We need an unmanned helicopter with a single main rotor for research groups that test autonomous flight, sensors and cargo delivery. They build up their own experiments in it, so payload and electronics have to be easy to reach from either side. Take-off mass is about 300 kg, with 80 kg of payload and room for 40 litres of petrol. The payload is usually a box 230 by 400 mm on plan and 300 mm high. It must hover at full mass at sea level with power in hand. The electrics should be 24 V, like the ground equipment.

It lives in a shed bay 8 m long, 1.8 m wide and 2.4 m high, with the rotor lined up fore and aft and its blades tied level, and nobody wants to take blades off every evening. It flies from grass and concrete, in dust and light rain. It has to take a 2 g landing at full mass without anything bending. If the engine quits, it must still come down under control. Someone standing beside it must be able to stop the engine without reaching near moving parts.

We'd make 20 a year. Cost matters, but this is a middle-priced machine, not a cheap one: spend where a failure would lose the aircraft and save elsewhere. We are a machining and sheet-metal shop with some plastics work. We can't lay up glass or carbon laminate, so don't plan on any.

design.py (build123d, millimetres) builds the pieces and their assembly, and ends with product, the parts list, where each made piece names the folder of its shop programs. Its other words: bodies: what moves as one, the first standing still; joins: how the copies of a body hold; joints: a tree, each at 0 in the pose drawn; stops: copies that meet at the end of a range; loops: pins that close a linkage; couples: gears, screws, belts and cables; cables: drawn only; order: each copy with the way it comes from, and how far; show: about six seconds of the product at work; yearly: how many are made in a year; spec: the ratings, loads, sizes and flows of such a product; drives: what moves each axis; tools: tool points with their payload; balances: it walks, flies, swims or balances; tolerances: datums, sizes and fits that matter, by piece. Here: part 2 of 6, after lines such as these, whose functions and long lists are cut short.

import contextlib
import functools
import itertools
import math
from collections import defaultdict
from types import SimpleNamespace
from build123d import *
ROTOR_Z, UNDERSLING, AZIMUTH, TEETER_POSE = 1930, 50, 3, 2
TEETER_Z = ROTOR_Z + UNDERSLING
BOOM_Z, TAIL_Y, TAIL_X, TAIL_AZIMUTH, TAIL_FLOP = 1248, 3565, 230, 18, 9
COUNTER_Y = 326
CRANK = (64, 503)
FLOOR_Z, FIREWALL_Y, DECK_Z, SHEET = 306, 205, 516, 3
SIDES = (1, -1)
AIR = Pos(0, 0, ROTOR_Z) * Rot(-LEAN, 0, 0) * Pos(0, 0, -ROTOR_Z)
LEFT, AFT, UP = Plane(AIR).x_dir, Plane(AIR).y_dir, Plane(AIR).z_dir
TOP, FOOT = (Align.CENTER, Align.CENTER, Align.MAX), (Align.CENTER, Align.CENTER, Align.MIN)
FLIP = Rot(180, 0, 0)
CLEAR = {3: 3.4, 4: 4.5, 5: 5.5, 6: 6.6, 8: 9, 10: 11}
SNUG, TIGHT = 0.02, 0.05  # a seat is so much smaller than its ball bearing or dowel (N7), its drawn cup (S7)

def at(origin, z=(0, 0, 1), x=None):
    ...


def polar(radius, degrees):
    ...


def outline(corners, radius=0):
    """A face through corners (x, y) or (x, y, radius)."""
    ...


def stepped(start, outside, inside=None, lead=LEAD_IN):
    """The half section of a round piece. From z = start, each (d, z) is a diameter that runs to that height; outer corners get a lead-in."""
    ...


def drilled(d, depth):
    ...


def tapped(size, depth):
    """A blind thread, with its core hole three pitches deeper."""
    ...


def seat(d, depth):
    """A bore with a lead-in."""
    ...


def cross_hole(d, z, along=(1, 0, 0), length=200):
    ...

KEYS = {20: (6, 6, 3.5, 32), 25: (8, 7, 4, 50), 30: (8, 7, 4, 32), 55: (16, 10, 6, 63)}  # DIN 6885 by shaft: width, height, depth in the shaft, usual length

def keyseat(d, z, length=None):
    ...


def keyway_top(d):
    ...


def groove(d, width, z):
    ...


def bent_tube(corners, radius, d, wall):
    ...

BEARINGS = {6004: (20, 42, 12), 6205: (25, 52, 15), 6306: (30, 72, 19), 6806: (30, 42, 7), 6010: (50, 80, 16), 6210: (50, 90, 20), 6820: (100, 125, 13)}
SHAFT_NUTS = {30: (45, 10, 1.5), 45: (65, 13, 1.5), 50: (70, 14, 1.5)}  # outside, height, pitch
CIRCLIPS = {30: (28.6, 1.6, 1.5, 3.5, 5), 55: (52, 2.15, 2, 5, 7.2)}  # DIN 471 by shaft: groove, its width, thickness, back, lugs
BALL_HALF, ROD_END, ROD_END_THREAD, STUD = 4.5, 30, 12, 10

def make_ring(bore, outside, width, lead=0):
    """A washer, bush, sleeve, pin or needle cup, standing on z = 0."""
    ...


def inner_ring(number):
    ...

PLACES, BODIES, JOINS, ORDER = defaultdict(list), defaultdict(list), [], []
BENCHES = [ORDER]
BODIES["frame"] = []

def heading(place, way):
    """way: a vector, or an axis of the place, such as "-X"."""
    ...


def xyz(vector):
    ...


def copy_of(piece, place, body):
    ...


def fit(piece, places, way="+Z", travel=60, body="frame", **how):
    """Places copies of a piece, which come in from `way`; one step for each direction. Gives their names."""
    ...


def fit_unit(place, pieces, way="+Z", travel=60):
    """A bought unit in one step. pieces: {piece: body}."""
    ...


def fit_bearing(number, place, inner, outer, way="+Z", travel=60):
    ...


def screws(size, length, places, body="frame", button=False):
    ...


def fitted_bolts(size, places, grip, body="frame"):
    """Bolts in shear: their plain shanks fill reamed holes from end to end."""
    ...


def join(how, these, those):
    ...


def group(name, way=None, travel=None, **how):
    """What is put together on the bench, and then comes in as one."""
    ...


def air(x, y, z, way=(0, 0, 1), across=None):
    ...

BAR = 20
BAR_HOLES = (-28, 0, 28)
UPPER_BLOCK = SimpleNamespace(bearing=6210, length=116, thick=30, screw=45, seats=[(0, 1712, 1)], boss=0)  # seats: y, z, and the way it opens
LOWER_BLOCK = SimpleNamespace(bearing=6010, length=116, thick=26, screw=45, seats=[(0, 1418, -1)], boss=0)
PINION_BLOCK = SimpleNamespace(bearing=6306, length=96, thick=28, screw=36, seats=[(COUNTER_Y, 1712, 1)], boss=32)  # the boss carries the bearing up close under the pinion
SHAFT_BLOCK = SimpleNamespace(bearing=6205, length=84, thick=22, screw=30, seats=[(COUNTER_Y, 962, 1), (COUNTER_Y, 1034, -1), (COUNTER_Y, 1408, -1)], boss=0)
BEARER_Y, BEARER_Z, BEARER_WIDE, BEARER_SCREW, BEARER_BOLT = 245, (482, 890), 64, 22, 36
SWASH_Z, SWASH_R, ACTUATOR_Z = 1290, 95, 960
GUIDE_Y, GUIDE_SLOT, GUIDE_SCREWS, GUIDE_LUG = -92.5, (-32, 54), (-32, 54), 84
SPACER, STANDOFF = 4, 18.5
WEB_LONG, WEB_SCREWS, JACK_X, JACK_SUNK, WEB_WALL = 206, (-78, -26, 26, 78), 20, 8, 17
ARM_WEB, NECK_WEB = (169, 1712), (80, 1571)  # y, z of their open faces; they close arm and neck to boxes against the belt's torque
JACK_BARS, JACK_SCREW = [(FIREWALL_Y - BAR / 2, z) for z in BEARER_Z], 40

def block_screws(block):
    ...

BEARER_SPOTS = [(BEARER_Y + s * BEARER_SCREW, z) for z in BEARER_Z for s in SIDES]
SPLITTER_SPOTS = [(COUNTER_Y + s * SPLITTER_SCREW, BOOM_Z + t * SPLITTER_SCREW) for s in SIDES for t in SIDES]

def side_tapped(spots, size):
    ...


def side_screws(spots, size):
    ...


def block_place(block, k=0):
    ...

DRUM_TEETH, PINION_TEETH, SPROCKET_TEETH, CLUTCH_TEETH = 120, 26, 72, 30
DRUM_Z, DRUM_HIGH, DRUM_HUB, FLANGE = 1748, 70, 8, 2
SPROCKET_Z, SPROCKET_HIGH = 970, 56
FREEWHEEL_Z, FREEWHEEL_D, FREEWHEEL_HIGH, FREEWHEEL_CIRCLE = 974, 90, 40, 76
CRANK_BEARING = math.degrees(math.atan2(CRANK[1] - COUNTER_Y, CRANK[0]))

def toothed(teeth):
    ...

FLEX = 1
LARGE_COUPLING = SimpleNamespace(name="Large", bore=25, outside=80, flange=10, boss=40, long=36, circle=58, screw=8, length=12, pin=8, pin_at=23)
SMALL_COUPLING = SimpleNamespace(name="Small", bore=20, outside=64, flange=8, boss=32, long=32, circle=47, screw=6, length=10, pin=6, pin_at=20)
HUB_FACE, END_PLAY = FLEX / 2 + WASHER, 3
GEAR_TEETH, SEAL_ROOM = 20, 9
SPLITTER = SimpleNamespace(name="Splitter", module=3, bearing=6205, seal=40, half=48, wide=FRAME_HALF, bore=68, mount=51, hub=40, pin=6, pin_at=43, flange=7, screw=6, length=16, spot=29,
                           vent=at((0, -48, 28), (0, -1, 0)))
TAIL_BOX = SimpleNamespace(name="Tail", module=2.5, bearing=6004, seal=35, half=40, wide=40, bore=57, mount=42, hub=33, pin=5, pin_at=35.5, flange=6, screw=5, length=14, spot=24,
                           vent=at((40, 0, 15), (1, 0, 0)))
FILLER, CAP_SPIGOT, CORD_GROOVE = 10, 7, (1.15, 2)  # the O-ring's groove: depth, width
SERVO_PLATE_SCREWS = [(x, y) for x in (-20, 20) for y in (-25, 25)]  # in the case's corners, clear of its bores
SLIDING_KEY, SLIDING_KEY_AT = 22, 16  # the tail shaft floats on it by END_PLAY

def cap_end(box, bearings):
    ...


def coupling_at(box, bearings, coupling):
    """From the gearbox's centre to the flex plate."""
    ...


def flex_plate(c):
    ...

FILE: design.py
def make_large_flex_plate():
    return flex_plate(LARGE_COUPLING)


def make_small_flex_plate():
    return flex_plate(SMALL_COUPLING)


def dowels(d, length, places, body, kind="Dowel"):
    """Pins that lie along x, centred on their places."""
    return fit(f"{kind} pin {d}x{length}", [p * at((-length / 2, 0, 0), (1, 0, 0)) for p in places], travel=length + 6, body=body)


def fit_coupling(c, place, body, first=None):
    """It goes over a shaft from +z. Gives its two hubs; first: the one on that shaft, if it differs."""
    sides = [place * FLIP, place]
    with group(f"coupling {len(PLACES['Large flex plate']) + len(PLACES['Small flex plate']) + 1}", heading(place, "+Z"), c.long + 10):
        fit(f"{c.name} flex plate", place, body=body)
        spots = [side * Pos(*polar(c.circle / 2, a)) for side in sides for a in (45, 225)]
        fit(f"Washer M{c.screw}", [p * Pos(0, 0, FLEX / 2) for p in spots], body=body)
        hubs = [fit(piece or f"{c.name} hub", side * Pos(0, 0, HUB_FACE), body=body)[0] for piece, side in zip((first, None), sides)]
        screws(c.screw, c.length, [p * FLIP * Pos(0, 0, FLEX / 2) for p in spots], body)
    return hubs


def pin_coupling(c, place, hub, shaft, body):
    pin = dowels(c.pin, c.boss, [place * Pos(0, 0, HUB_FACE + c.pin_at)], body, "Spring")
    join("press", pin * 2, [hub, shaft])


@functools.cache
def make_mitre_gear(name):
    """Straight teeth, 20 degrees; the apex is the origin."""
    box = SPLITTER if name == SPLITTER.name else TAIL_BOX
    m, bore = box.module, BEARINGS[box.bearing][0]
    r, inner = m * GEAR_TEETH / 2, 0.7
    cone = r * math.sqrt(2)

    def flank(rise, side):
        angle = math.acos(min(cone * math.cos(math.radians(20)) / (cone + rise), 1))
        half = (math.pi * m / 2 - 0.09 * m) / (2 * cone) + math.tan(math.radians(20)) - math.radians(20) - math.tan(angle) + angle
        out = ((cone + rise) * math.cos(half) - cone) / math.sqrt(2)
        return Vector(r + out, side * (cone + rise) * math.sin(half), r - out)

    def section(size):
        a, b = ([flank(rise * m, side) * size for rise in (-1.5, -0.8, 0.1, 1)] for side in SIDES)
        return Wire([Edge.make_line(a[0], a[1]), Edge.make_three_point_arc(*a[1:]), Edge.make_line(a[3], b[3]), Edge.make_three_point_arc(*b[:0:-1]), Edge.make_line(b[1], b[0]), Edge.make_line(b[0], a[0])])
    root, back = (r - 1.25 * m / math.sqrt(2), r + 1.25 * m / math.sqrt(2)), 11.9 * m
    with BuildPart() as gear:
        with BuildSketch(Plane.XZ):
            add(outline([(bore / 2, root[1] * (inner - 0.01)), (root[0] * (inner - 0.01), root[1] * (inner - 0.01)), (root[0] * 1.01, root[1] * 1.01), (root[0] - m, back), (box.hub / 2, back),
                         (box.hub / 2, box.mount - 1), (inner_ring(box.bearing) / 2 - 0.3, box.mount - 1), (inner_ring(box.bearing) / 2 - 0.3, box.mount), (bore / 2, box.mount)]))
        revolve(axis=Axis.Z)
        with PolarLocations(0, GEAR_TEETH, 90 / GEAR_TEETH):
            add(Solid.make_loft([section(inner), section(1)], ruled=True))
        cross_hole(box.pin, box.pin_at, (0, 1, 0))
    return gear.part


def box_faces():
    """The mouths of the case: the gear's end of the through shaft, its other end, and the side shaft."""
    return [FLIP, Location(), at((0, 0, 0), (0, 1, 0), (1, 0, 0))]


def cap_spots(box):
    return [(s * box.spot, t * box.spot) for s in SIDES for t in SIDES]


def gear_case(box):
    with BuildPart() as case:
        with BuildSketch():
            RectangleRounded(2 * box.wide, 2 * box.half, 5)
        extrude(amount=box.half, both=True)
        for face in box_faces():
            with Locations(face * Pos(0, 0, box.half)):
                seat(box.bore, box.half)
                with Locations(*cap_spots(box)):
                    tapped(box.screw, box.screw + 4.5)
        with Locations(at((0, -box.half, 0), (0, -1, 0)), box.vent):  # the oil's level glass, and the vented filler
            drilled(FILLER, box.half)
        if box is SPLITTER:
            side_tapped([(y - COUNTER_Y, z - BOOM_Z) for y, z in SPLITTER_SPOTS], 8)
        else:
            with Locations(*[at((-box.wide, y, x), (-1, 0, 0)) for x, y in SERVO_PLATE_SCREWS]):
                tapped(6, 9)
    return case.part


def cap_groove(box):
    depth, width = CORD_GROOVE
    return box.bore - 2 * depth, width, box.half - (CAP_SPIGOT + width) / 2


def gear_cap(box, bearings):
    _, outside, width = BEARINGS[box.bearing]
    end = cap_end(box, bearings)
    with BuildPart() as cap:
        revolve(stepped(box.half - CAP_SPIGOT, [(box.bore - 0.04, box.half), (2 * box.half, box.half + box.flange), (outside + 10, end)], [(outside - SNUG, box.mount + bearings * width), (box.seal, end)]), Axis.Z)
        groove(*cap_groove(box))
        with Locations(*[(x, y, box.half + box.flange) for x, y in cap_spots(box)]):
            drilled(CLEAR[box.screw], box.flange)
    return cap.part


def gear_face(box):
    return round(7.52 * box.module, 1)


def side_shaft(box):
    d, end = BEARINGS[box.bearing][0], coupling_at(box, 2, SMALL_COUPLING) - HUB_FACE
    with BuildPart() as shaft:
        revolve(stepped(gear_face(box), [(d + SNUG / 2, cap_end(box, 2) + 1), (SMALL_COUPLING.bore - (0.04 if box is SPLITTER else 0.02), end - END_PLAY)]), Axis.Z)
        cross_hole(box.pin, box.pin_at)
        if box is SPLITTER:
            keyseat(SMALL_COUPLING.bore, end - SLIDING_KEY_AT, SLIDING_KEY)
        else:
            cross_hole(SMALL_COUPLING.pin, end - SMALL_COUPLING.pin_at)
    return shaft.part


def make_splitter_case():
    return gear_case(SPLITTER)


def make_splitter_cap():
    return gear_cap(SPLITTER, 1)


def make_splitter_quill():
    return gear_cap(SPLITTER, 2)


def make_splitter_side_shaft():
    return side_shaft(SPLITTER)


COUPLING_AT = coupling_at(SPLITTER, 1, LARGE_COUPLING)
SHAFT_END, SHAFT_PIN = HUB_FACE + END_PLAY, HUB_FACE + LARGE_COUPLING.pin_at


def make_splitter_shaft():
    end, free = COUPLING_AT - SHAFT_END, cap_end(SPLITTER, 1) + 1
    with BuildPart() as shaft:
        revolve(stepped(-end, [(24.98, -free), (25, -gear_face(SPLITTER)), (30, SPLITTER.mount), (25, free), (24.98, end)]), Axis.Z)
        cross_hole(SPLITTER.pin, -SPLITTER.pin_at)
        for side in SIDES:
            cross_hole(LARGE_COUPLING.pin, side * (COUPLING_AT - SHAFT_PIN))
    return shaft.part


def make_tail_case():
    return gear_case(TAIL_BOX)


def make_tail_cap():
    return gear_cap(TAIL_BOX, 1)


def make_tail_quill():
    return gear_cap(TAIL_BOX, 2)


def make_tail_side_shaft():
    return side_shaft(TAIL_BOX)


def make_filler_plug():
    with BuildPart() as plug:
        revolve(stepped(-8, [(FILLER, 0), (9, 9), (14, 16)]), Axis.Z)
        with BuildSketch():
            RegularPolygon(7, 6, major_radius=False)
        extrude(amount=5)
    return plug.part


def make_level_glass():
    with BuildPart() as glass:
        revolve(stepped(-8, [(FILLER, 0)]), Axis.Z)
        with BuildSketch():
            RegularPolygon(7, 6, major_radius=False)
        extrude(amount=6)
        with Locations((0, 0, 6)):
            drilled(8, 1)
    return glass.part


def fit_gearbox(box, place, shaft_piece, through, side, turn=0):
    """through, side: the bodies of its two shafts; turn: how far the through shaft stands turned. The quill is left unscrewed."""
    d, _, width = BEARINGS[box.bearing]
    faces, spun = [place * face for face in box_faces()], place * Rot(0, 0, turn)

    def cap(face, piece, bearings, body):
        part, rings = fit(piece, face), []
        fit(f"O-ring {box.bore - 3}", face * Pos(0, 0, box.half - CAP_SPIGOT / 2), "-Z", 8)
        for k in reversed(range(bearings)):
            rings.append(fit_bearing(box.bearing, face * Pos(0, 0, box.mount + k * width), body, "frame", "-Z"))
            join("press", rings[-1][1], part)
        return part, [inner for inner, _ in rings]

    def seal(face, part, bearings, travel, blind=False):
        """It goes in last: until then the press reaches the shaft's end and the inner ring through its seat."""
        join("press", fit("Sealing cap" if blind else f"Shaft seal {d}x{box.seal}", face * Pos(0, 0, cap_end(box, bearings) - 7.5), travel=travel), part)

    def gear(place, face, shaft, body):
        wheel = fit(f"{box.name} gear", place, travel=100, body=body)
        join("press", dowels(box.pin, box.hub - box.hub % 2, [face * Pos(0, 0, box.pin_at)], body, "Spring") * 2, wheel + shaft)
    fit(f"{box.name} case", place)
    with group(f"{box.name.lower()} through shaft", heading(place, "-Z"), 380):
        shaft = fit(shaft_piece, spun, body=through)
        gear(spun * at((0, 0, 0), (0, 0, -1), (0, 1, 0)), spun * FLIP, shaft, through)
    caps = []
    for k, face in enumerate(faces[:2]):
        with group(f"{box.name.lower()} cap {k + 1}", heading(face, "+Z"), 220):
            part, inners = cap(face, f"{box.name} cap", 1, through)
            join("press", inners, shaft)
        caps += part
        screws(box.screw, box.length, [face * Pos(x, y, box.half + box.flange) for x, y in cap_spots(box)])
    for k, part in enumerate(caps):
        seal(faces[k], part, 1, 220, box is TAIL_BOX and not k)
    with group(f"{box.name.lower()} quill", heading(faces[2], "+Z"), 60):
        part, inners = cap(faces[2], f"{box.name} quill", 2, side)
        with group(f"{box.name.lower()} side shaft", heading(faces[2], "-Z"), 110):
            stub = fit(f"{box.name} side shaft", faces[2], body=side)
            gear(place * at((0, 0, 0), (0, 1, 0), (0, 0, -1)), faces[2], stub, side)
        join("press", inners, stub)
        seal(faces[2], part, 2, 60)
    fit("Level glass", place * at((0, -box.half, 0), (0, -1, 0)), travel=12)
    fit("Filler plug", place * box.vent, travel=12)
    return shaft[0], stub[0], faces[2]


# ---------------------------------------------------------------- Countershaft

LOWER_END, UPPER_START = BOOM_Z - COUPLING_AT - SHAFT_END, BOOM_Z + COUPLING_AT + SHAFT_END
FREEWHEEL_KEY_Z, PINION_KEY_Z, PINION_KEY = FREEWHEEL_Z + FREEWHEEL_HIGH / 2, DRUM_Z + DRUM_HIGH / 2, 50
PINION_SPACER = DRUM_Z - PINION_BLOCK.seats[0][1] - PINION_BLOCK.boss
FRONT_COUPLING_Y = COUNTER_Y + coupling_at(SPLITTER, 2, SMALL_COUPLING)


def make_lower_countershaft():
    low, high = (z for _, z, _ in SHAFT_BLOCK.seats[:2])
    with BuildPart() as shaft:
        revolve(stepped(low - 15, [(25, low), (33, FREEWHEEL_Z), (30.02, high), (25, high + 16), (24.98, LOWER_END)]), Axis.Z)
        keyseat(30, FREEWHEEL_KEY_Z)
        cross_hole(LARGE_COUPLING.pin, BOOM_Z - COUPLING_AT - SHAFT_PIN)
    return shaft.part


def make_upper_countershaft():
    low, high = SHAFT_BLOCK.seats[2][1] + BEARINGS[SHAFT_BLOCK.bearing][2], DRUM_Z - PINION_SPACER - BEARINGS[PINION_BLOCK.bearing][2]  # the bearings' shoulders
    with BuildPart() as shaft:  # its top is threaded M30 x 1.5
        revolve(stepped(UPPER_START, [(24.98, UPPER_START + LARGE_COUPLING.long), (25, low), (33, low + 10), (36, high), (30, DRUM_Z - PINION_SPACER), (29.98, DRUM_Z + DRUM_HIGH - 3), (30, DRUM_Z + DRUM_HIGH + 12)]), Axis.Z)
        fillet(shaft.edges().filter_by(GeomType.CIRCLE).filter_by_position(Axis.Z, high - 0.1, high + 0.1).sort_by(SortBy.RADIUS)[0], 0.6)
        keyseat(30, PINION_KEY_Z, PINION_KEY)
        cross_hole(LARGE_COUPLING.pin, BOOM_Z + COUPLING_AT + SHAFT_PIN)
    return shaft.part


def fit_jacks(tips, wall):
    """Screws that tension a belt, each locked by a nut so far from its tip."""
    fit("Thin nut M6", [p * Pos(0, 0, wall) for p in tips], travel=10)
    fit("Jack screw", [p * Pos(0, 0, JACK_SCREW) for p in tips], travel=JACK_SCREW + 2)


def fit_countershaft():
    line, body = air(0, COUNTER_Y, 0, across=(1, 0, 0)), "countershaft"

    def block(kind, piece, k, shaft, way):
        place = block_place(kind, k)
        with group(f"{piece.lower()} {k + 1}", heading(place, way), 150):
            part = fit(piece, place)
            join("press", fit_bearing(kind.bearing, place * Pos(0, 0, kind.boss - BEARINGS[kind.bearing][2]), body, "frame"), shaft + part)
    with group("countershaft", AFT, 320):
        through, stub, quill = fit_gearbox(SPLITTER, line * Pos(0, 0, BOOM_Z), "Splitter shaft", body, "tail shaft")
        screws(SPLITTER.screw, SPLITTER.length, [quill * Pos(x, y, SPLITTER.half + SPLITTER.flange) for x, y in cap_spots(SPLITTER)])
        front = quill * Pos(0, 0, FRONT_COUPLING_Y - COUNTER_Y)
        fit("Key 6x6x22", front * Pos(0, 0, -HUB_FACE - SLIDING_KEY_AT), "+X", 10, "tail shaft")
        _, far = fit_coupling(SMALL_COUPLING, front, "tail shaft", "Sliding hub")
        for way, place in ((-1, line * Pos(0, 0, BOOM_Z - COUPLING_AT) * FLIP), (1, line * Pos(0, 0, BOOM_Z + COUPLING_AT))):
            near, free = fit_coupling(LARGE_COUPLING, place, body)
            pin_coupling(LARGE_COUPLING, place * FLIP, near, through, body)
            with group("upper countershaft" if way > 0 else "lower countershaft", UP * way, 45):
                shaft = fit("Upper countershaft" if way > 0 else "Lower countershaft", line, body=body)
                if way > 0:
                    block(SHAFT_BLOCK, "Shaft block", 2, shaft, "+Z")
                    block(PINION_BLOCK, "Pinion block", 0, shaft, "+Z")
                    fit("Pinion spacer", line * Pos(0, 0, DRUM_Z - PINION_SPACER), travel=90, body=body)
                    fit("Pinion flange", line * Pos(0, 0, DRUM_Z), travel=90, body=body)
                    fit("Key 8x7x50", line * Pos((30 - 25) / 2, 0, PINION_KEY_Z), "+X", body=body)
                    fit("Pinion", line * Pos(0, 0, DRUM_Z + FLANGE), travel=90, body=body)
                else:
                    wheel = line * Rot(0, 0, round(CRANK_BEARING))
                    fit("Key 8x7x32", line * Pos(0, 0, FREEWHEEL_KEY_Z), "+X", body=body)
                    join("press", copy_of("Freewheel inner", line * Pos(0, 0, FREEWHEEL_Z), body), shaft)
                    BENCHES[-1].append({"put": ["Freewheel inner-1", copy_of("Freewheel outer", wheel * Pos(0, 0, FREEWHEEL_Z), body)], "from": xyz(UP), "travel": 170})
                    fit("Sprocket", wheel * Pos(0, 0, SPROCKET_Z), travel=170, body=body)
                    screws(6, 16, [wheel * Pos(*polar(FREEWHEEL_CIRCLE / 2, 60 * k), SPROCKET_Z + SPROCKET_HIGH - 6) for k in range(6)], body)
                    # The endless belt hangs slack on the sprocket until it is slid onto the clutch, whose flange is off, and the engine is jacked aft
                    fit("Lower belt", air(0, COUNTER_Y, SPROCKET_Z + 3, across=(*polar(1, CRANK_BEARING), 0)), travel=170, body="frame")
                    for k in range(2):
                        block(SHAFT_BLOCK, "Shaft block", k, shaft, "-Z")
            pin_coupling(LARGE_COUPLING, place, free, shaft[0], body)
    side_screws(SPLITTER_SPOTS + block_screws(SHAFT_BLOCK) + block_screws(PINION_BLOCK), 8)
    fit("Upper belt", air(0, 0, DRUM_Z + 4, across=(0, 1, 0)), travel=380)
    fit("Pinion flange", line * Pos(0, 0, DRUM_Z + DRUM_HIGH - FLANGE), body=body)
    fit("Shaft nut M30", line * Pos(0, 0, DRUM_Z + DRUM_HIGH), body=body)
    jacks = [air(s * JACK_X, COUNTER_Y - PINION_BLOCK.length / 2, ARM_WEB[1] - JACK_SUNK, (0, -1, 0), (1, 0, 0)) for s in SIDES]
    fit_jacks(jacks, COUNTER_Y - PINION_BLOCK.length / 2 - ARM_WEB[0] - WEB_LONG / 2 + WEB_WALL)
    return front, far


# ---------------------------------------------------------------- Engine, clutch and throttle
# A bought two-cylinder two-stroke with its crankshaft upright; its origin is the middle of its lower face
# The toothed belt needs fixed centres, so the engine is bolted solid to its bearers

ENGINE_Z, ENGINE_HIGH, ENGINE_PLATE, ENGINE_CIRCLE = 500, 400, 8, 130
CYLINDERS, THROTTLE = (145, 285), (140, -150)
EXHAUST_Y, EXHAUST_Z, OUTLET_X = 725, 715, 120
EAR = (236, 622, 868)
CLUTCH_Z, CLUTCH_FLANGE, CLUTCH_SPIGOT = 920, 88, 50
CLUTCH_SCREWS = [Pos(*polar(30, 60 * k), SPROCKET_Z + SPROCKET_HIGH - CLUTCH_Z) for k in range(6)]
SERVO, SERVO_SCREWS = (36, 76, 52), (-30, 30)
ENGINE = air(*CRANK, ENGINE_Z, across=(1, 0, 0))
ENGINE_SPOTS = [polar(ENGINE_CIRCLE / 2, a) for a in (45, 135, 225, 315)]
OUTLET = at((OUTLET_X - CRANK[0], EXHAUST_Y - CRANK[1], EXHAUST_Z - ENGINE_Z), (-1, 0, 0), (0, 0, 1))
OUTLET_SCREWS = [(-38, 0), (38, 0)]
EAR_PLACE = at((EAR[0] - CRANK[0], EAR[1] - CRANK[1], EAR[2] - ENGINE_Z), (-1, 0, 0))


def make_engine():
    with BuildPart() as engine:
        revolve(stepped(0, [(170, 16), (150, 26), (178, 82), (160, 350), (140, 384), (164, ENGINE_HIGH)], lead=2), Axis.Z)  # fan and alternator case, crankcase, output flange
        with Locations((-14, -100, 30)):  # starter
            Cylinder(30, 170, align=FOOT)
        for z in CYLINDERS:
            with Locations(at((60, 0, z), (1, 0, 0), (0, 1, 0))):
                Cylinder(50, 185, align=FOOT)
                Cylinder(11, 235, align=FOOT)  # plug and its cap
            with BuildSketch(*[Plane(origin=(x, 0, z), x_dir=(0, 1, 0), z_dir=(1, 0, 0)) for x in range(96, 245, 12)]):
                RectangleRounded(136, 132, 24)
            extrude(amount=4)
            with Locations(at((THROTTLE[0], -40, z), (0, -1, 0))):  # carburettor and air filter
                Cylinder(24, 160, align=FOOT)
                with Locations((0, 0, 155)):
                    Cone(52, 44, 75, align=FOOT)
            with Locations((THROTTLE[0], THROTTLE[1] + 30, z - 34)):
                Box(44, 40, 36)
            with Locations(at((THROTTLE[0], 40, z), (0, 1, 0))):  # exhaust manifold
                Cylinder(25, 100, align=FOOT)
        with Locations((THROTTLE[0], 140, sum(CYLINDERS) / 2)):
            Cylinder(30, CYLINDERS[1] - CYLINDERS[0] + 64)
            Cylinder(27, OUTLET.position.Y - 112, rotation=(-90, 0, 0), align=FOOT)
        with Locations(OUTLET):
            Cylinder(26, THROTTLE[0] - OUTLET.position.X, align=TOP)
        with BuildSketch(Plane(OUTLET)):
            SlotOverall(100, 60)
        extrude(amount=-14)
        with Locations(OUTLET):
            drilled(46, 70)
            with Locations(*OUTLET_SCREWS):
                drilled(8, 14)
        with BuildSketch(Plane.YZ.offset(EAR_PLACE.position.X)):  # lug for the silencer
            add(outline([(30, 330), (40, 315), (EAR_PLACE.position.Y + 16, EAR_PLACE.position.Z - 18, 8), (EAR_PLACE.position.Y + 16, EAR_PLACE.position.Z + 14, 8), (70, EAR_PLACE.position.Z + 14, 8)]))
        extrude(amount=16)
        with Locations(EAR_PLACE):
            drilled(8, 16)
        with Locations(*[place * Pos(x, y) for place in (FLIP, Pos(0, 0, ENGINE_HIGH)) for x, y in ENGINE_SPOTS]):
            drilled(8, 15)
        with Locations((0, 0, ENGINE_HIGH)):
            drilled(30.06, 60)
        with Locations((*THROTTLE, ENGINE_HIGH)):
            drilled(8.06, ENGINE_HIGH - CYLINDERS[0] + 18)
    return engine.part


def make_crankshaft():
    with BuildPart() as shaft:
        revolve(stepped(ENGINE_HIGH - 59.9, [(30, CLUTCH_Z - ENGINE_Z), (25, SPROCKET_Z + SPROCKET_HIGH - ENGINE_Z + 2)]), Axis.Z)
        keyseat(25, CLUTCH_Z - ENGINE_Z + 30)
        with Locations((0, 0, SPROCKET_Z + SPROCKET_HIGH - ENGINE_Z + 2)):
            drilled(10, 25)
    return shaft.part


def make_throttle_shaft():
    with BuildPart() as shaft:
        with Locations((*THROTTLE, CYLINDERS[0] - 17.9)):
            Cylinder(4, ENGINE_HIGH - 22 - CYLINDERS[0] + 17.9, align=FOOT)
        with Locations((*THROTTLE, ENGINE_HIGH - 22)):
            Box(5, 5, 10, align=FOOT)
    return shaft.part


def make_clutch_hub():
    top = SPROCKET_Z + SPROCKET_HIGH + 3 - CLUTCH_Z
    with BuildPart() as hub:
        revolve(stepped(0, [(118, 36), (44, top + 1), (CLUTCH_SPIGOT - 0.5, top + 5)], [(25, top - 0.5), (CLEAR[10], top + 5)]), Axis.Z)
        Box(keyway_top(25), KEYS[25][0], 60, align=(Align.MIN, Align.CENTER, Align.MIN), mode=Mode.SUBTRACT)
    return hub.part


def make_clutch_drum():
    low, high = SPROCKET_Z - CLUTCH_Z, SPROCKET_Z + SPROCKET_HIGH - CLUTCH_Z
    with BuildPart() as drum:
        revolve(stepped(2, [(130, 43), (CLUTCH_FLANGE, low), (66, high), (CLUTCH_SPIGOT, high + 3.8)], [(119, 37), (44.1, high + 3.8)]), Axis.Z)
        extrude(Pos(0, 0, low) * (toothed(CLUTCH_TEETH) - Face(Wire.make_circle(30))), amount=SPROCKET_HIGH)
        with Locations(*CLUTCH_SCREWS):
            drilled(4, 10)
    return drum.part


def make_clutch_flange():
    with BuildPart() as flange:
        add(make_ring(CLUTCH_SPIGOT + 0.3, CLUTCH_FLANGE, FLANGE))
        with Locations(*[(p.position.X, p.position.Y, FLANGE) for p in CLUTCH_SCREWS]):
            drilled(CLEAR[4], FLANGE)
    return flange.part


def make_engine_plate():
    pad, ear = (-CRANK[0], BEARER_Y - CRANK[1]), Vector(THROTTLE)
    with BuildPart() as plate:
        with BuildSketch():
            add(outline([(pad[0] - 52, pad[1] - 18), (pad[0] + 52, pad[1] - 18), (pad[0] + 52, pad[1] + 52), (ear.X + 26, ear.Y - 50), (ear.X + 26, ear.Y + 46), (70, 72, 30), (-70, 72, 30), (pad[0] - 52, pad[1] + 60, 60)], 10))
            add(outline([(-68, -180), (92, -160), (50, -88), (-56, -88)], 14), mode=Mode.SUBTRACT)
            Circle(22, mode=Mode.SUBTRACT)
            with Locations(*ENGINE_SPOTS):
                Circle(CLEAR[8] / 2, mode=Mode.SUBTRACT)
            with Locations(*[(pad[0] + s * BEARER_BOLT, pad[1]) for s in SIDES]):
                Circle(10 / 2, mode=Mode.SUBTRACT)
            with Locations(ear):
                Circle(9, mode=Mode.SUBTRACT)
                with Locations(*[(0, y) for y in SERVO_SCREWS]):
                    Circle(5 / 2, mode=Mode.SUBTRACT)
        extrude(amount=ENGINE_PLATE)
    return plate.part


def make_throttle_servo():
    with BuildPart() as servo:
        with BuildSketch():
            RectangleRounded(*SERVO[:2], 6)
        extrude(amount=5)
        with BuildSketch():
            RectangleRounded(SERVO[0], 48, 6)
        extrude(amount=SERVO[2])
        with Locations(FLIP):
            drilled(14.06, 14)
        with Locations(*[(0, y, 5) for y in SERVO_SCREWS]):
            drilled(CLEAR[5], 5)
    return servo.part


def make_throttle_output():
    with BuildPart() as output:
        revolve(stepped(-ENGINE_PLATE - 21, [(14, 13.9)]), Axis.Z)
        with Locations((0, 0, -ENGINE_PLATE - 11)):
            Box(5.04, 5.04, 11, align=TOP, mode=Mode.SUBTRACT)
    return output.part


def fit_engine():
    top, clutch = ENGINE * Pos(0, 0, ENGINE_HIGH), air(*CRANK, CLUTCH_Z, across=(*polar(1, CRANK_BEARING), 0))
    with group("engine", AFT, 330):
        BENCHES[-1].append({"put": [copy_of("Engine", ENGINE, "frame"), copy_of("Crankshaft", ENGINE * Rot(0, 0, CRANK_BEARING), "crankshaft"), copy_of("Throttle shaft", ENGINE, "throttle")]})
        fit("Engine plate", top, travel=140)
        fit("Engine plate", ENGINE * Pos(0, 0, -ENGINE_PLATE), "-Z")
        screws(8, 20, [place * Pos(x, y, ENGINE_PLATE) for place in (top, ENGINE * FLIP) for x, y in ENGINE_SPOTS], button=True)
        servo = top * Pos(*THROTTLE, ENGINE_PLATE)
        fit_unit(servo, {"Throttle servo": "frame", "Throttle output": "throttle"})
        screws(5, 12, [servo * Pos(0, y, 5) for y in SERVO_SCREWS])
        fit("Key 8x7x50", clutch * Pos(0, 0, 30), "+X", body="crankshaft")
        fit_unit(clutch, {"Clutch hub": "crankshaft", "Clutch drum": "crankshaft"}, travel=120)
        screws(10, 25, [clutch * Pos(0, 0, SPROCKET_Z + SPROCKET_HIGH + 8 - CLUTCH_Z)], "crankshaft")
        fit("Engine bearer", [air(0, BEARER_Y, z, across=(1, 0, 0)) for z in BEARER_Z], "-Z")
        fitted_bolts(10, [air(s * BEARER_BOLT, BEARER_Y, z - BAR / 2, (0, 0, -1)) for s in SIDES for z in BEARER_Z], BAR + ENGINE_PLATE)
    fit("Clutch flange", clutch * Pos(0, 0, SPROCKET_Z + SPROCKET_HIGH - CLUTCH_Z), travel=25, body="crankshaft")
    fit("Button screw M4x10", [clutch * p * Pos(0, 0, FLANGE) for p in CLUTCH_SCREWS], travel=35, body="crankshaft")
    front = BEARER_Y - BEARER_WIDE / 2
    fit_jacks([air(x, front, z, (0, -1, 0), (1, 0, 0)) for z in BEARER_Z for x in BAR_HOLES[::2]], front - FIREWALL_Y + BAR)
    side_screws(BEARER_SPOTS, 8)


# ---------------------------------------------------------------- Exhaust
# Drawn in the plane y = EXHAUST_Y; its pieces are TIG welded

PIPE_D, PIPE_WALL, PIPE_BEND, PIPE_CORNER, RISE, PIPE_RISE = 50, 1.5, 100, -120, 60, 70
CONE_LONG, ELBOW_D, ELBOW_R, SILENCER_D, SILENCER_WALL, END_PLATE, OUTLET_FLANGE = 150, 90, 50, 162, 1, 2, 6
TAILPIPE_D, TAILPIPE_LONG, NECK, GASKET = 34, 220, 14, 1
RISING = Vector(-math.cos(math.radians(RISE)), 0, math.sin(math.radians(RISE)))
CONE_FOOT = Vector(PIPE_CORNER, 0, EXHAUST_Z) + RISING * PIPE_RISE
ELBOW_CENTRE = CONE_FOOT + RISING * CONE_LONG + Vector(RISING.Z, 0, -RISING.X) * ELBOW_R
SILENCER_AT = ELBOW_CENTRE + Vector(NECK, 0, ELBOW_R)
SILENCER_LONG = round(EAR[0] - SILENCER_AT.X - 2 * END_PLATE, 1)
PIPE_LINE = [(OUTLET_X - GASKET - 1, 0, EXHAUST_Z), (PIPE_CORNER, 0, EXHAUST_Z), tuple(CONE_FOOT)]
SEAM = 0.2


def rolled_cone(foot, top, length, wall):
    """A shell about z with its seam toward -y; foot and top are outside diameters."""
    with BuildPart() as shell:
        with BuildSketch(Plane.XZ):
            add(outline([(foot / 2 - wall, 0), (foot / 2, 0), (top / 2, length), (top / 2 - wall, length)]))
        revolve(axis=Axis.Z)
        Box(SEAM, max(foot, top), length, align=(Align.CENTER, Align.MAX, Align.MIN), mode=Mode.SUBTRACT)
    return shell.part


def outlet_plate(thick):
    with BuildPart() as flange:
        with BuildSketch():
            SlotOverall(100, 64)
            Circle(PIPE_D / 2 + 0.1, mode=Mode.SUBTRACT)
            with Locations(*OUTLET_SCREWS):
                Circle(CLEAR[8] / 2, mode=Mode.SUBTRACT)
        extrude(amount=thick)
    return flange.part


def make_exhaust_flange():
    return outlet_plate(OUTLET_FLANGE)


def make_exhaust_pipe():
    with BuildPart() as pipe:
        add(bent_tube(PIPE_LINE[::-1], PIPE_BEND, PIPE_D, PIPE_WALL))
    return pipe.part


def make_exhaust_cone():
    return rolled_cone(ELBOW_D, PIPE_D, CONE_LONG - 0.4, SILENCER_WALL)


def make_exhaust_elbow():
    with BuildPart() as elbow:
        with BuildSketch(Plane.XZ) as mouth, Locations((ELBOW_R, 0)):
            Circle(ELBOW_D / 2)
            Circle(ELBOW_D / 2 - PIPE_WALL, mode=Mode.SUBTRACT)
        revolve(axis=Axis.Z, revolution_arc=180 - RISE)
        extrude(mouth.sketch, amount=NECK, dir=(0, -1, 0))
    return elbow.part


def make_silencer_shell():
    return rolled_cone(SILENCER_D, SILENCER_D, SILENCER_LONG, SILENCER_WALL)


def make_silencer_inlet():
    return make_ring(ELBOW_D - 2 * PIPE_WALL, SILENCER_D, END_PLATE)


def make_silencer_end():
    ear = Vector(EAR[1] - EXHAUST_Y, EAR[2] - SILENCER_AT.Z)
    with BuildPart() as end:
        with BuildSketch():
            Circle(SILENCER_D / 2)
            with Locations(ear * 0.7):
                SlotCenterToCenter(0.6 * ear.length, 28, rotation=math.degrees(math.atan2(ear.Y, ear.X)))
            Circle(TAILPIPE_D / 2 + 0.1, mode=Mode.SUBTRACT)
            with Locations(ear):
                Circle(CLEAR[8] / 2, mode=Mode.SUBTRACT)
        extrude(amount=END_PLATE)
    return end.part


def make_tailpipe():
    return make_ring(TAILPIPE_D - 2 * PIPE_WALL, TAILPIPE_D, TAILPIPE_LONG)


def fit_exhaust():
    plane = AIR * Pos(0, EXHAUST_Y, 0)
    can = plane * at(SILENCER_AT, (1, 0, 0), (0, 1, 0))
    fit("Exhaust gasket", ENGINE * OUTLET)
    with group("exhaust", -LEFT, 500):
        chain = fit("Exhaust flange", ENGINE * OUTLET * Pos(0, 0, GASKET))
        chain += fit("Exhaust pipe", plane, "-X")
        chain += fit("Exhaust cone", plane * at(CONE_FOOT + RISING * (CONE_LONG - 0.2), -RISING, (0, -1, 0)), "-Z")
        chain += fit("Exhaust elbow", plane * at(ELBOW_CENTRE, (0, -1, 0), (0, 0, 1)), UP)
        chain += fit("Silencer inlet", can)
        chain += fit("Silencer shell", can * Pos(0, 0, END_PLATE))
        chain += fit("Silencer end", can * Pos(0, 0, END_PLATE + SILENCER_LONG))
        chain += fit("Tailpipe", can * Pos(0, 0, SILENCER_LONG - 140), travel=160)
        join("weld", chain[1:], chain)
    screws(8, 20, [ENGINE * OUTLET * Pos(x, y, GASKET + OUTLET_FLANGE) for x, y in OUTLET_SCREWS])
    screws(8, 16, [ENGINE * EAR_PLACE * Pos(0, 0, END_PLATE)])


# ---------------------------------------------------------------- Links and actuators

LARGE_ACTUATOR = SimpleNamespace(name="Swash", eyes=SWASH_Z - ACTUATOR_Z, case=(36, 64), nose=230, rod=12, stroke=(-18, 40))
SMALL_ACTUATOR = SimpleNamespace(name="Tail", eyes=220, case=(26, 46), nose=165, rod=9, stroke=(-10.4, 4.8))
PISTON = 10


def make_ball_spacer(long=SPACER):
    with BuildPart() as spacer:
        with BuildSketch(Plane.XZ):
            add(outline([(3.1, 0), (5 + long / 4, 0), (5 + long / 4, 0.8), (4.4, long), (3.1, long)]))
        revolve(axis=Axis.Z)
    return spacer.part


def make_standoff():
    return make_ball_spacer(STANDOFF)


def make_neck_spacer():
    """Its neck lets a rod end tilt further than a screw's head does."""
    with BuildPart() as spacer:
        with BuildSketch(Plane.XZ):
            add(outline([(3.1, 0), (6, 0), (6, 0.8), (4.1, SPACER - 1), (4.1, SPACER), (3.1, SPACER)]))
        revolve(axis=Axis.Z)
    return spacer.part


def piston_at(a):
    return a.nose - 30 - a.stroke[1] - PISTON


@functools.cache
def make_actuator_case(name):
    """From the centre of its lower rod end: screw tube, with the motor and its gears beside it."""
    a = LARGE_ACTUATOR if name == LARGE_ACTUATOR.name else SMALL_ACTUATOR
    thick, wide = a.case
    with BuildPart() as case:
        revolve(stepped(ROD_END - STUD, [(6, ROD_END), (12, ROD_END + 8), (thick - 6, a.nose)]), Axis.Z)
        with BuildSketch(Plane.XY.offset(ROD_END + 8)), Locations(((wide - thick) / 2, 0)):
            RectangleRounded(wide, thick, 5)
        extrude(amount=0.55 * a.nose)
        with Locations((0, 0, a.nose)):
            drilled(a.rod + 0.06, 40)
        with Locations((0, 0, piston_at(a) + PISTON + a.stroke[1])):
            drilled(a.rod + 4.06, PISTON + a.stroke[1] - a.stroke[0])
    return case.part


@functools.cache
def make_actuator_rod(name):
    a = LARGE_ACTUATOR if name == LARGE_ACTUATOR.name else SMALL_ACTUATOR
    with BuildPart() as rod:
        revolve(stepped(piston_at(a), [(a.rod + 4, piston_at(a) + PISTON), (a.rod, a.eyes - ROD_END), (6, a.eyes - ROD_END + STUD)]), Axis.Z)
    return rod.part


def eye_place(ball, other):
    """A rod end on this ball, with its shank toward the other. A ball's place has z along its screw, toward the head."""
    along = ball.position - other.position
    return at(ball.position, along, heading(ball, "+Z").cross(along))


def fit_rod_end(ball, eye, link, holder):
    names = [copy_of("Rod end", eye, link), copy_of("Rod end ball", ball * Rot(90, 0, 0), holder)]
    BENCHES[-1].append({"put": names, "from": xyz(heading(eye, "+Z")), "travel": 14})


def fit_spacer(ball, body, long=SPACER):
    fit("Ball spacer" if long == SPACER else "Standoff", ball * Pos(0, 0, -BALL_HALF - long), travel=10, body=body)


def ball_screw(ball, length, body):
    screws(6, length, [ball * Pos(0, 0, BALL_HALF)], body)


def fit_link(name, balls, holders, stud):
    """Two rod ends on a threaded rod, each locked by a nut. The second tilts with the teeter, between two neck spacers."""
    fit_spacer(balls[0], holders[0])
    fit("Neck spacer", balls[1] * Pos(0, 0, -BALL_HALF - SPACER), travel=10, body=holders[1])
    eyes = [eye_place(*balls), eye_place(*balls[::-1])]
    with group(name, heading(balls[0], "+Z"), 45):
        fit(f"Stud M6x{stud}", eyes[0] * Pos(0, 0, (stud - (balls[0].position - balls[1].position).length) / 2), body=name)
        for ball, eye, holder in zip(balls, eyes, holders):
            fit("Thin nut M6", eye * Pos(0, 0, -ROD_END - 3), travel=16, body=name)
            fit_rod_end(ball, eye, name, holder)
    fit("Neck spacer", balls[1] * Pos(0, 0, BALL_HALF + SPACER) * FLIP, "-Z", 10, holders[1])
    ball_screw(balls[0], 25, holders[0])
    ball_screw(balls[1] * Pos(0, 0, SPACER), 30, holders[1])
    LINKS.append((name, balls, holders))


def fit_actuator(a, name, balls, holders, spacers, lengths):
    for ball, holder, long in zip(balls, holders, spacers):
        fit_spacer(ball, holder, long)
    foot, tip = eye_place(*balls), eye_place(*balls[::-1])
    with group(name, heading(balls[0], "+Z"), 150):
        fit_unit(foot * FLIP, {f"{a.name} actuator": name + " case", f"{a.name} actuator rod": name + " rod"})
        fit_rod_end(balls[0], foot, name + " case", holders[0])
        fit_rod_end(balls[1], tip, name + " rod", holders[1])
    for ball, holder, length in zip(balls, holders, lengths):
        ball_screw(ball, length, holder)
    ACTUATORS.append((a, name, balls, holders, BODIES[name + " case"][0], BODIES[name + " rod"][0]))


LINKS, ACTUATORS = [], []


# ---------------------------------------------------------------- Mast and swashplate
# The swashplate hangs under the hollow shaft; a bar and two rods inside the shaft carry its moves up to the lever

MAST = AIR * Rot(0, 0, AZIMUTH)
MAST_FOOT, MAST_TOP, MAST_D, MAST_SEAT, MAST_BORE, MAST_THREAD = 1402, 2015, 55, 50, 38, 45
DRUM_KEY_Z = DRUM_Z + 32
CAP_D, CAP_HALF, CAP_END, CAP_LOCK = 72, 20, 63, 32.6  # the cap is the trunnion: its two journals are one piece with it
BLOCK_HALF, TEETER_WASHER, TEETER_PLAY = 38, 1, 0.3  # the pitch blocks space the hub plates; the hub's end play on the trunnion
CAP_FLAT = BLOCK_HALF - TEETER_WASHER - TEETER_PLAY / 2
SPLINE_MODULE, SPLINE_TEETH, SPLINE_ANGLE, HOB_ROOM = 1, 48, 20, 12
SPLINE_TIP, SPLINE_BORE, SPLINE_NECK = (SPLINE_MODULE * (SPLINE_TEETH + k) for k in (2, -2, -2.6))
TEETER_BEARING, TEETER_RANGE, PRECONE = (30, 37, 24), 10, 1.5
STOP_Z, STOP_HIGH, TOE = 1882, 18, (46, 30, 8)  # the pitch block's toe: from the hub's middle, width, height
LEVER_Z, LEVER_ARM, LEVER_HIGH, LEVER_HALF = 2100, 48, 16, 15
PUSH_BAR, ROD_THICK, ROD_AT, ROD_EYE, ROD_TOP, ROD_FOOT = (12, 20), 10, 12.5, 7, 15, 26
PIVOT_BUSH, GIMBAL_BUSH, GIMBAL_PIN = (6, 8, 10), (8, 10, 6), 14
SHOE_HIGH, SHOULDER, ROLLER_AT = 10, 16, 6
PUSH_BAR_PLAY = 0.2  # in the guide shoes, which take the bar as it is sold
ROLLER = air(0, -GUIDE_LUG - ROLLER_AT, SWASH_Z, (0, -1, 0))
SWASH_ANGLES, SWASH_RING, GIMBAL_BORE = (90, 210, 330), 148, 84
RETAINER = 2  # thickness of the rings that hold a bearing in its seat
SWASH_RETAINER = SimpleNamespace(bore=119, outside=SWASH_RING, screw=4, length=10, spots=[polar(68.5, 60 * k) for k in range(6)])
GIMBAL_RETAINER = SimpleNamespace(bore=GIMBAL_BORE, outside=106, screw=3, length=8, spots=[polar(46, 60 * k + 30) for k in range(6)])
COLLAR_RETAINER = SimpleNamespace(bore=38, outside=58, screw=3, length=8, spots=[polar(25, 120 * k + 60) for k in range(3)])
BOSS = BALL_HALF + SPACER  # from a ball's centre to the face that it is screwed on


def spline(root, tip, play=0):
    """The section of the mast's spline between two diameters; its involute flanks are drawn straight"""
    pitch = SPLINE_MODULE * SPLINE_TEETH

    def half(d):
        lean, angle = math.radians(SPLINE_ANGLE), math.acos(pitch * math.cos(math.radians(SPLINE_ANGLE)) / d)
        return math.degrees((math.pi * SPLINE_MODULE / 2 + play) / pitch + math.tan(lean) - lean - math.tan(angle) + angle)
    return [polar(d / 2, 360 * k / SPLINE_TEETH + side * half(d)) for k in range(SPLINE_TEETH) for side, d in ((-1, root), (-1, tip), (1, tip), (1, root))]


def main_shaft_reliefs():
    """Diameter, from, to: between the bearings' seats, and where the spline's hob runs out."""
    return (MAST_SEAT - 0.4, SPACER_Z[0] + 2, SPACER_Z[1] - 2), (SPLINE_NECK, TEETER_Z - CAP_HALF, TEETER_Z - CAP_HALF + HOB_ROOM)

def main_shaft_blank():
    with BuildPart() as shaft:  # its foot is threaded M50 x 1.5, its top M45 x 1.5
        revolve(stepped(MAST_FOOT, [(MAST_SEAT, UPPER_BLOCK.seats[0][1]), (62, DRUM_Z - DRUM_HUB), (MAST_D + 0.03, DRUM_Z + DRUM_HIGH), (MAST_D - 0.08, TEETER_Z - CAP_HALF),
                                    (SPLINE_TIP, TEETER_Z + CAP_HALF - 4), (MAST_THREAD, MAST_TOP)], [(MAST_BORE, MAST_TOP)]), Axis.Z)
        for d, low, high in main_shaft_reliefs():
            with Locations((0, 0, low)):
                add(make_ring(d, MAST_D, high - low), mode=Mode.SUBTRACT)
        keyseat(MAST_D, DRUM_KEY_Z)
        groove(*CIRCLIPS[MAST_D][:2], DRUM_Z + DRUM_HIGH)
    return shaft.part


def make_main_shaft():
    with BuildPart() as shaft:
        add(main_shaft_blank())
        with BuildSketch(Plane.XY.offset(TEETER_Z - CAP_HALF)):
            Circle(MAST_D / 2)
            add(outline(spline(SPLINE_BORE - 0.5 * SPLINE_MODULE, SPLINE_TIP + 0.1)), mode=Mode.SUBTRACT)
        extrude(amount=2 * CAP_HALF - 4, mode=Mode.SUBTRACT)
    return shaft.part


SPACER_Z = LOWER_BLOCK.seats[0][1] + BEARINGS[LOWER_BLOCK.bearing][2], UPPER_BLOCK.seats[0][1] - BEARINGS[UPPER_BLOCK.bearing][2]


def make_shaft_spacer():
    return make_ring(51, 57, SPACER_Z[1] - SPACER_Z[0])


def mast_cap_blank():
    """Turned about its journals, along z; the mast runs along x."""
    journal = TEETER_BEARING[0] - 0.02
    with BuildPart() as cap:
        revolve(stepped(-CAP_END, [(journal, -CAP_FLAT), (CAP_D, CAP_FLAT), (journal, CAP_END)]), Axis.Z)
        fillet([e for e in cap.edges().filter_by(GeomType.CIRCLE) if e.radius < journal and abs(e.arc_center.Z) < CAP_FLAT + 1], 1)
    return cap.part


def make_mast_cap():
    with BuildPart() as cap:
        add(mast_cap_blank())
        Box(2 * CAP_HALF, 2 * CAP_D, 4 * CAP_END, mode=Mode.INTERSECT)
        with BuildSketch(Plane.YZ):
            add(outline(spline(SPLINE_BORE, SPLINE_TIP + 0.2, 0.04)))
        extrude(amount=CAP_HALF, both=True, mode=Mode.SUBTRACT)
        with Locations(at((CAP_HALF, *polar(CAP_LOCK, 45)), (1, 0, 0))):  # for the screw that stands in a slot of the mast nut
            tapped(4, 9)
        with Locations((0, 0, CAP_END), Pos(0, 0, -CAP_END) * FLIP):  # grease ways, which open on the journals' unloaded side
            tapped(6, 12)
        with Locations(*[at((TEETER_BEARING[0] / 2, 0, s * (CAP_END - 13.5)), (1, 0, 0)) for s in SIDES]):
            drilled(2, TEETER_BEARING[0] / 2)
    return cap.part


def make_push_bar():
    with BuildPart() as bar:
        with Locations((0, 0, -10)):
            Box(*PUSH_BAR, LEVER_Z - SWASH_Z + 20, align=FOOT)
        for z in (0, LEVER_Z - SWASH_Z):
            cross_hole(PIVOT_BUSH[1] - SNUG, z, (0, 1, 0))
    return bar.part


def make_control_rod():
    """A square steel bar, cranked below the shaft to reach the rocker."""
    long, eye, inner, outer = LEVER_Z - SWASH_Z, ROD_EYE, ROD_AT - ROD_THICK / 2, ROD_AT + ROD_THICK / 2
    with BuildPart() as rod:
        with BuildSketch(Plane.XZ):
            add(outline([(ROD_FOOT - eye, -eye, 6.5), (ROD_FOOT + eye, -eye, 6.5), (ROD_FOOT + eye, 16), (outer, 56), (outer, long - 26), (ROD_TOP + eye, long - 10), (ROD_TOP + eye, long + eye, 6.5),
                         (inner, long + eye, 6.5), (inner, 48), (ROD_FOOT - eye, 14)], 20))
            with Locations((ROD_FOOT, 0), (ROD_TOP, long)):
                Circle((PIVOT_BUSH[1] - SNUG) / 2, mode=Mode.SUBTRACT)
        extrude(amount=ROD_THICK / 2, both=True)
    return rod.part


def make_guide_shoe():
    x, y = ((side + PUSH_BAR_PLAY) / 2 for side in PUSH_BAR)
    with BuildPart() as shoe:
        with BuildSketch():
            Circle(MAST_BORE / 2 - 0.03)
            with Locations((0, ROD_THICK / 2 + 0.6)):
                Rectangle(33, MAST_BORE, align=(Align.CENTER, Align.MIN), mode=Mode.INTERSECT)
            Rectangle(2 * x, 2 * y, mode=Mode.SUBTRACT)
            with Locations(*[(s * (x - 1.7), y) for s in SIDES]):  # reliefs for the bar's corners
                Circle(1.9, mode=Mode.SUBTRACT)
        extrude(amount=SHOE_HIGH / 2, both=True)
    return shoe.part


def rocking_piece(corners, reach, swing):
    """It swings on the push bar, and takes the two rods in slots. swing: the room beyond each rod."""
    end, wide, relief = reach + ROD_EYE + swing, ROD_THICK + 0.4, 4.6
    with BuildPart() as piece:
        with BuildSketch():
            add(outline([*corners, *[(-x, -y, r) for x, y, r in corners]]))
            Rectangle(2 * end - relief, wide, mode=Mode.SUBTRACT)
            with GridLocations(2 * end - relief, 0, 2, 1):
                SlotCenterToCenter(wide - 2, relief, rotation=90, mode=Mode.SUBTRACT)
            RectangleRounded(26, PUSH_BAR[1] + 0.2, 3, mode=Mode.SUBTRACT)
        extrude(amount=LEVER_HIGH / 2, both=True)
        with GridLocations(reach, 0, 3, 1):
            cross_hole(PIVOT_BUSH[0], 0, (0, 1, 0), 2 * LEVER_HALF + 1)
    return piece.part


def make_lever():
    with BuildPart() as lever:
        add(rocking_piece([(-LEVER_ARM - 8, 24, 3), (-LEVER_ARM - 8, BOSS, 1), (-36, BOSS, 4), (-30, -LEVER_HALF, 4), (23, -LEVER_HALF, 4), (30, -24, 4)], ROD_TOP, 3.5))
        with Locations(*[at((-s * LEVER_ARM, s * BOSS, 0), (0, -s, 0)) for s in SIDES]):
            drilled(6, 24 - BOSS)
    return lever.part


def make_rocker():
    end = GIMBAL_BORE / 2 - 1
    with BuildPart() as rocker:
        add(rocking_piece([(end, -8, 1), (end, 8, 1), (35, LEVER_HALF, 4), (-35, LEVER_HALF, 4)], ROD_FOOT, 2))
        cross_hole(GIMBAL_BUSH[1] - SNUG, 0)
    return rocker.part


def retainer(r):
    with BuildPart() as ring:
        add(make_ring(r.bore, r.outside, RETAINER))
        with Locations(*[(x, y, RETAINER) for x, y in r.spots]):
            drilled(CLEAR[r.screw], RETAINER)
    return ring.part


def retainer_threads(r, face):
    with Locations(face), Locations(*r.spots):
        tapped(r.screw, r.length - RETAINER + 1)


def fit_retainer(piece, r, face, body):
    fit(piece, face, body=body)
    screws(r.screw, r.length, [face * Pos(x, y, RETAINER) for x, y in r.spots], body, True)


def make_swash_retainer():
    return retainer(SWASH_RETAINER)


def make_gimbal_retainer():
    return retainer(GIMBAL_RETAINER)


def make_collar_retainer():
    return retainer(COLLAR_RETAINER)


def make_gimbal_ring():
    bore, _, width = BEARINGS[6820]
    with BuildPart() as ring:
        revolve(stepped(-width / 2, [(bore, width / 2), (bore + 6, width / 2 + 3)], [(GIMBAL_BORE, width / 2 + 3)]), Axis.Z)
        cross_hole(GIMBAL_BUSH[0] - SNUG, 0)
        retainer_threads(GIMBAL_RETAINER, Pos(0, 0, -width / 2) * FLIP)
    return ring.part


def make_swash_ring():
    _, outside, width = BEARINGS[6820]
    lugs = [*[(a, SWASH_R - BOSS) for a in SWASH_ANGLES], (270, GUIDE_LUG)]
    with BuildPart() as ring:
        with BuildSketch(Plane.XY.offset(width / 2)) as plan:
            Circle(SWASH_RING / 2)
            for angle, reach in lugs:
                with Locations(Rot(0, 0, angle)):
                    Rectangle(reach, 18, align=(Align.MIN, Align.CENTER))
            fillet([v for v in plan.vertices() if abs(math.hypot(v.X, v.Y) - SWASH_RING / 2) < 0.01 and abs(v.Y) > 1], 7)
        extrude(amount=-width - 4)
        with Locations((0, 0, width / 2)):
            seat(outside - SNUG, width)
            drilled(outside - 7, width + 4)
        with Locations(*[at((*polar(reach, a), 0), (*polar(1, a), 0)) for a, reach in lugs]):
            tapped(6, 14)
        retainer_threads(SWASH_RETAINER, Pos(0, 0, width / 2))
    return ring.part


def fit_rocking_piece(piece, z, reach, way):
    body, place = piece.lower(), MAST * Pos(0, 0, z)
    part = fit(piece, place, way, body=body)
    heads = [place * at((x, LEVER_HALF, 0), (0, 1, 0)) for x in (-reach, 0, reach)]
    fit("Control pivot", heads, travel=42, body=body)
    fit("Lock nut M5", [p * Pos(0, 0, -2 * LEVER_HALF) * FLIP for p in heads], travel=12, body=body)
    return part


def fit_bushed(piece, place, eyes, body):
    part = fit(piece, place, body=body)
    for x, y, z, side in eyes:
        join("press", fit("Pivot bush", place * at((x, y, z), (0, side, 0)), travel=22, body=body), part)


def fit_mast():
    centre = air(0, 0, SWASH_Z, across=(1, 0, 0))
    with group("mast", -LEFT, 260):
        shaft = fit("Main shaft", MAST, body="mast")
        for block, piece, travel in ((UPPER_BLOCK, "Upper block", 330), (LOWER_BLOCK, "Lower block", 60)):
            with group(piece.lower(), -UP, travel):
                part = fit(piece, block_place(block))
                join("press", fit_bearing(block.bearing, block_place(block) * Pos(0, 0, -BEARINGS[block.bearing][2]), "mast", "frame"), shaft + part)
            if block is UPPER_BLOCK:
                fit("Shaft spacer", MAST * Pos(0, 0, SPACER_Z[0]), "-Z", 300, "mast")
        fit("Shaft nut M50", MAST * Pos(0, 0, LOWER_BLOCK.seats[0][1]) * FLIP, body="mast")
        fit("Key 16x10x63", MAST * Pos(0, 0, DRUM_KEY_Z), "+X", body="mast")
        join("press", fit("Drum", MAST * Pos(0, 0, DRUM_Z), travel=280, body="mast"), shaft)
        join("snap", fit("Circlip 55", MAST * Pos(0, 0, DRUM_Z + DRUM_HIGH), travel=190, body="mast"), shaft)
        join("glue", fit("Teeter stop", MAST, travel=140, body="mast"), shaft)
        for k in (1, 2):
            place = MAST * Pos(0, 0, SWASH_Z) * Rot(0, 0, 180 * (k - 1))
            with group(f"control rod {k}", path=[xyz(heading(place, "-X") * 4.5), xyz(UP * -730)]):
                fit_bushed("Control rod", place, [(x, -ROD_THICK / 2, z, 1) for x, z in ((ROD_FOOT, 0), (ROD_TOP, LEVER_Z - SWASH_Z))], f"control rod {k}")
        with group("push bar", UP, 850):
            fit_bushed("Push bar", MAST * Pos(0, 0, SWASH_Z), [(0, 0, z, s) for z in (0, LEVER_Z - SWASH_Z) for s in SIDES], "push bar")
        join("glue", fit("Guide shoe", [MAST * Pos(0, 0, MAST_TOP - SHOE_HIGH / 2) * Rot(0, 0, a) for a in (0, 180)], travel=130, body="mast"), shaft)
        join("glue", fit("Guide shoe", [MAST * Pos(0, 0, MAST_FOOT + SHOE_HIGH / 2 + 1) * Rot(0, 0, a) for a in (0, 180)], "-Z", 140, "mast"), shaft)
        fit("Mast cap", MAST * at((0, 0, TEETER_Z), (1, 0, 0), (0, 0, 1)), "+X", 170, "mast")
        nut = MAST * Pos(0, 0, TEETER_Z + CAP_HALF) * Rot(0, 0, -45)
        fit("Shaft nut M45", nut, travel=130, body="mast")
        screws(4, 20, [nut * Pos(CAP_LOCK, 0, SHAFT_NUTS[MAST_THREAD][1])], "mast")
        fit("Grease nipple", [MAST * at((s * CAP_END, 0, TEETER_Z), (s, 0, 0)) for s in SIDES], travel=8, body="mast")
        fit_rocking_piece("Lever", LEVER_Z, ROD_TOP, "+Z")
        rocker = fit_rocking_piece("Rocker", SWASH_Z, ROD_FOOT, "-Z")
        ends = [MAST * at((0, 0, SWASH_Z), (s, 0, 0)) for s in SIDES]
        join("press", fit("Gimbal bush", [p * Pos(0, 0, GIMBAL_BORE / 2 - 1 - GIMBAL_BUSH[2]) for p in ends], body="rocker"), rocker)
        gimbal = fit("Gimbal ring", MAST * Pos(0, 0, SWASH_Z), "-Z", body="gimbal")
        join("press", fit("Gimbal pin", [p * Pos(0, 0, BEARINGS[6820][0] / 2 - 0.3 - GIMBAL_PIN) for p in ends], body="gimbal"), gimbal)  # the bearing shuts them in
        with group("swashplate", -UP, 60):
            ring = fit("Swash ring", centre, body="swashplate")
            join("press", fit_bearing(6820, centre * Pos(0, 0, -BEARINGS[6820][2] / 2), "gimbal", "swashplate"), gimbal + ring)
            fit_retainer("Swash retainer", SWASH_RETAINER, centre * Pos(0, 0, BEARINGS[6820][2] / 2), "swashplate")
        fit_retainer("Gimbal retainer", GIMBAL_RETAINER, MAST * Pos(0, 0, SWASH_Z - BEARINGS[6820][2] / 2) * FLIP, "gimbal")
        fit("Swash guide", centre * Pos(0, GUIDE_Y, 0), -AFT)
        fit("Plain bush", ROLLER * Pos(0, 0, -5), body="guide roller")
        fit("Pivot screw", ROLLER * Pos(0, 0, SHOULDER - ROLLER_AT), body="swashplate")


def fit_swash_actuators():
    for k, angle in enumerate(SWASH_ANGLES):
        (x, y), out = polar(SWASH_R, angle), (*polar(1, angle), 0)
        balls = [air(x, y, ACTUATOR_Z, (math.copysign(1, x), 0, 0) if k else out), air(x, y, SWASH_Z, out)]
        fit_actuator(LARGE_ACTUATOR, f"swash actuator {k + 1}", balls, ["frame", "swashplate"], [STANDOFF if k else SPACER, SPACER], [45 if k else 25, 25])


# ---------------------------------------------------------------- Rotors
# Both teeter. A blade's frame has y along the span, the leading edge toward -x and the thrust along z

MAIN = SimpleNamespace(name="Main", thread=24, collar=8, thrust=(30, 52, 16), floor=1, needle=(30, 37, 20), block=(83, 159), fillet=3, head=44, tang=(165, 245), thick=21, bolt=10, tang_bolts=(188, 226),
                       blade_bolts=(290, 375), strap=(40, 8), horn=(100, 45, 12), root=248, radius=2970, chord=170, axis=45, nose=34, flat=62, spar=76, void=(18, 72, 7.1), pitch=(-8, 20),
                       skin=0.5, skin_start=410, skin_line=[(86, 10.25), (124, 6.5), (159, 0.3)])
TAIL = SimpleNamespace(name="Tail", thread=10, collar=5, thrust=(15, 28, 9), floor=3, needle=(15, 21, 12), block=(43, 71), fillet=2, head=26, tang=(76, 116), thick=12, bolt=6, tang_bolts=(87, 107),
                       blade_bolts=(136, 166), strap=(22, 4), horn=(42, 18, 8), root=118, radius=510, chord=100, axis=26, nose=18, flat=31, spar=39, void=(15, 37.6, 4.1), pitch=(-8, 18),
                       skin=0.3, skin_start=118, skin_line=[(46, 5.85), (93, 0.2)])
HUB = MAST * Pos(0, 0, TEETER_Z) * Rot(TEETER_POSE, 0, 0) * Pos(0, 0, -UNDERSLING)
MAIN_BLADES = [HUB * Rot(0, 0, a) * Rot(PRECONE, 0, 0) for a in (0, 180)]
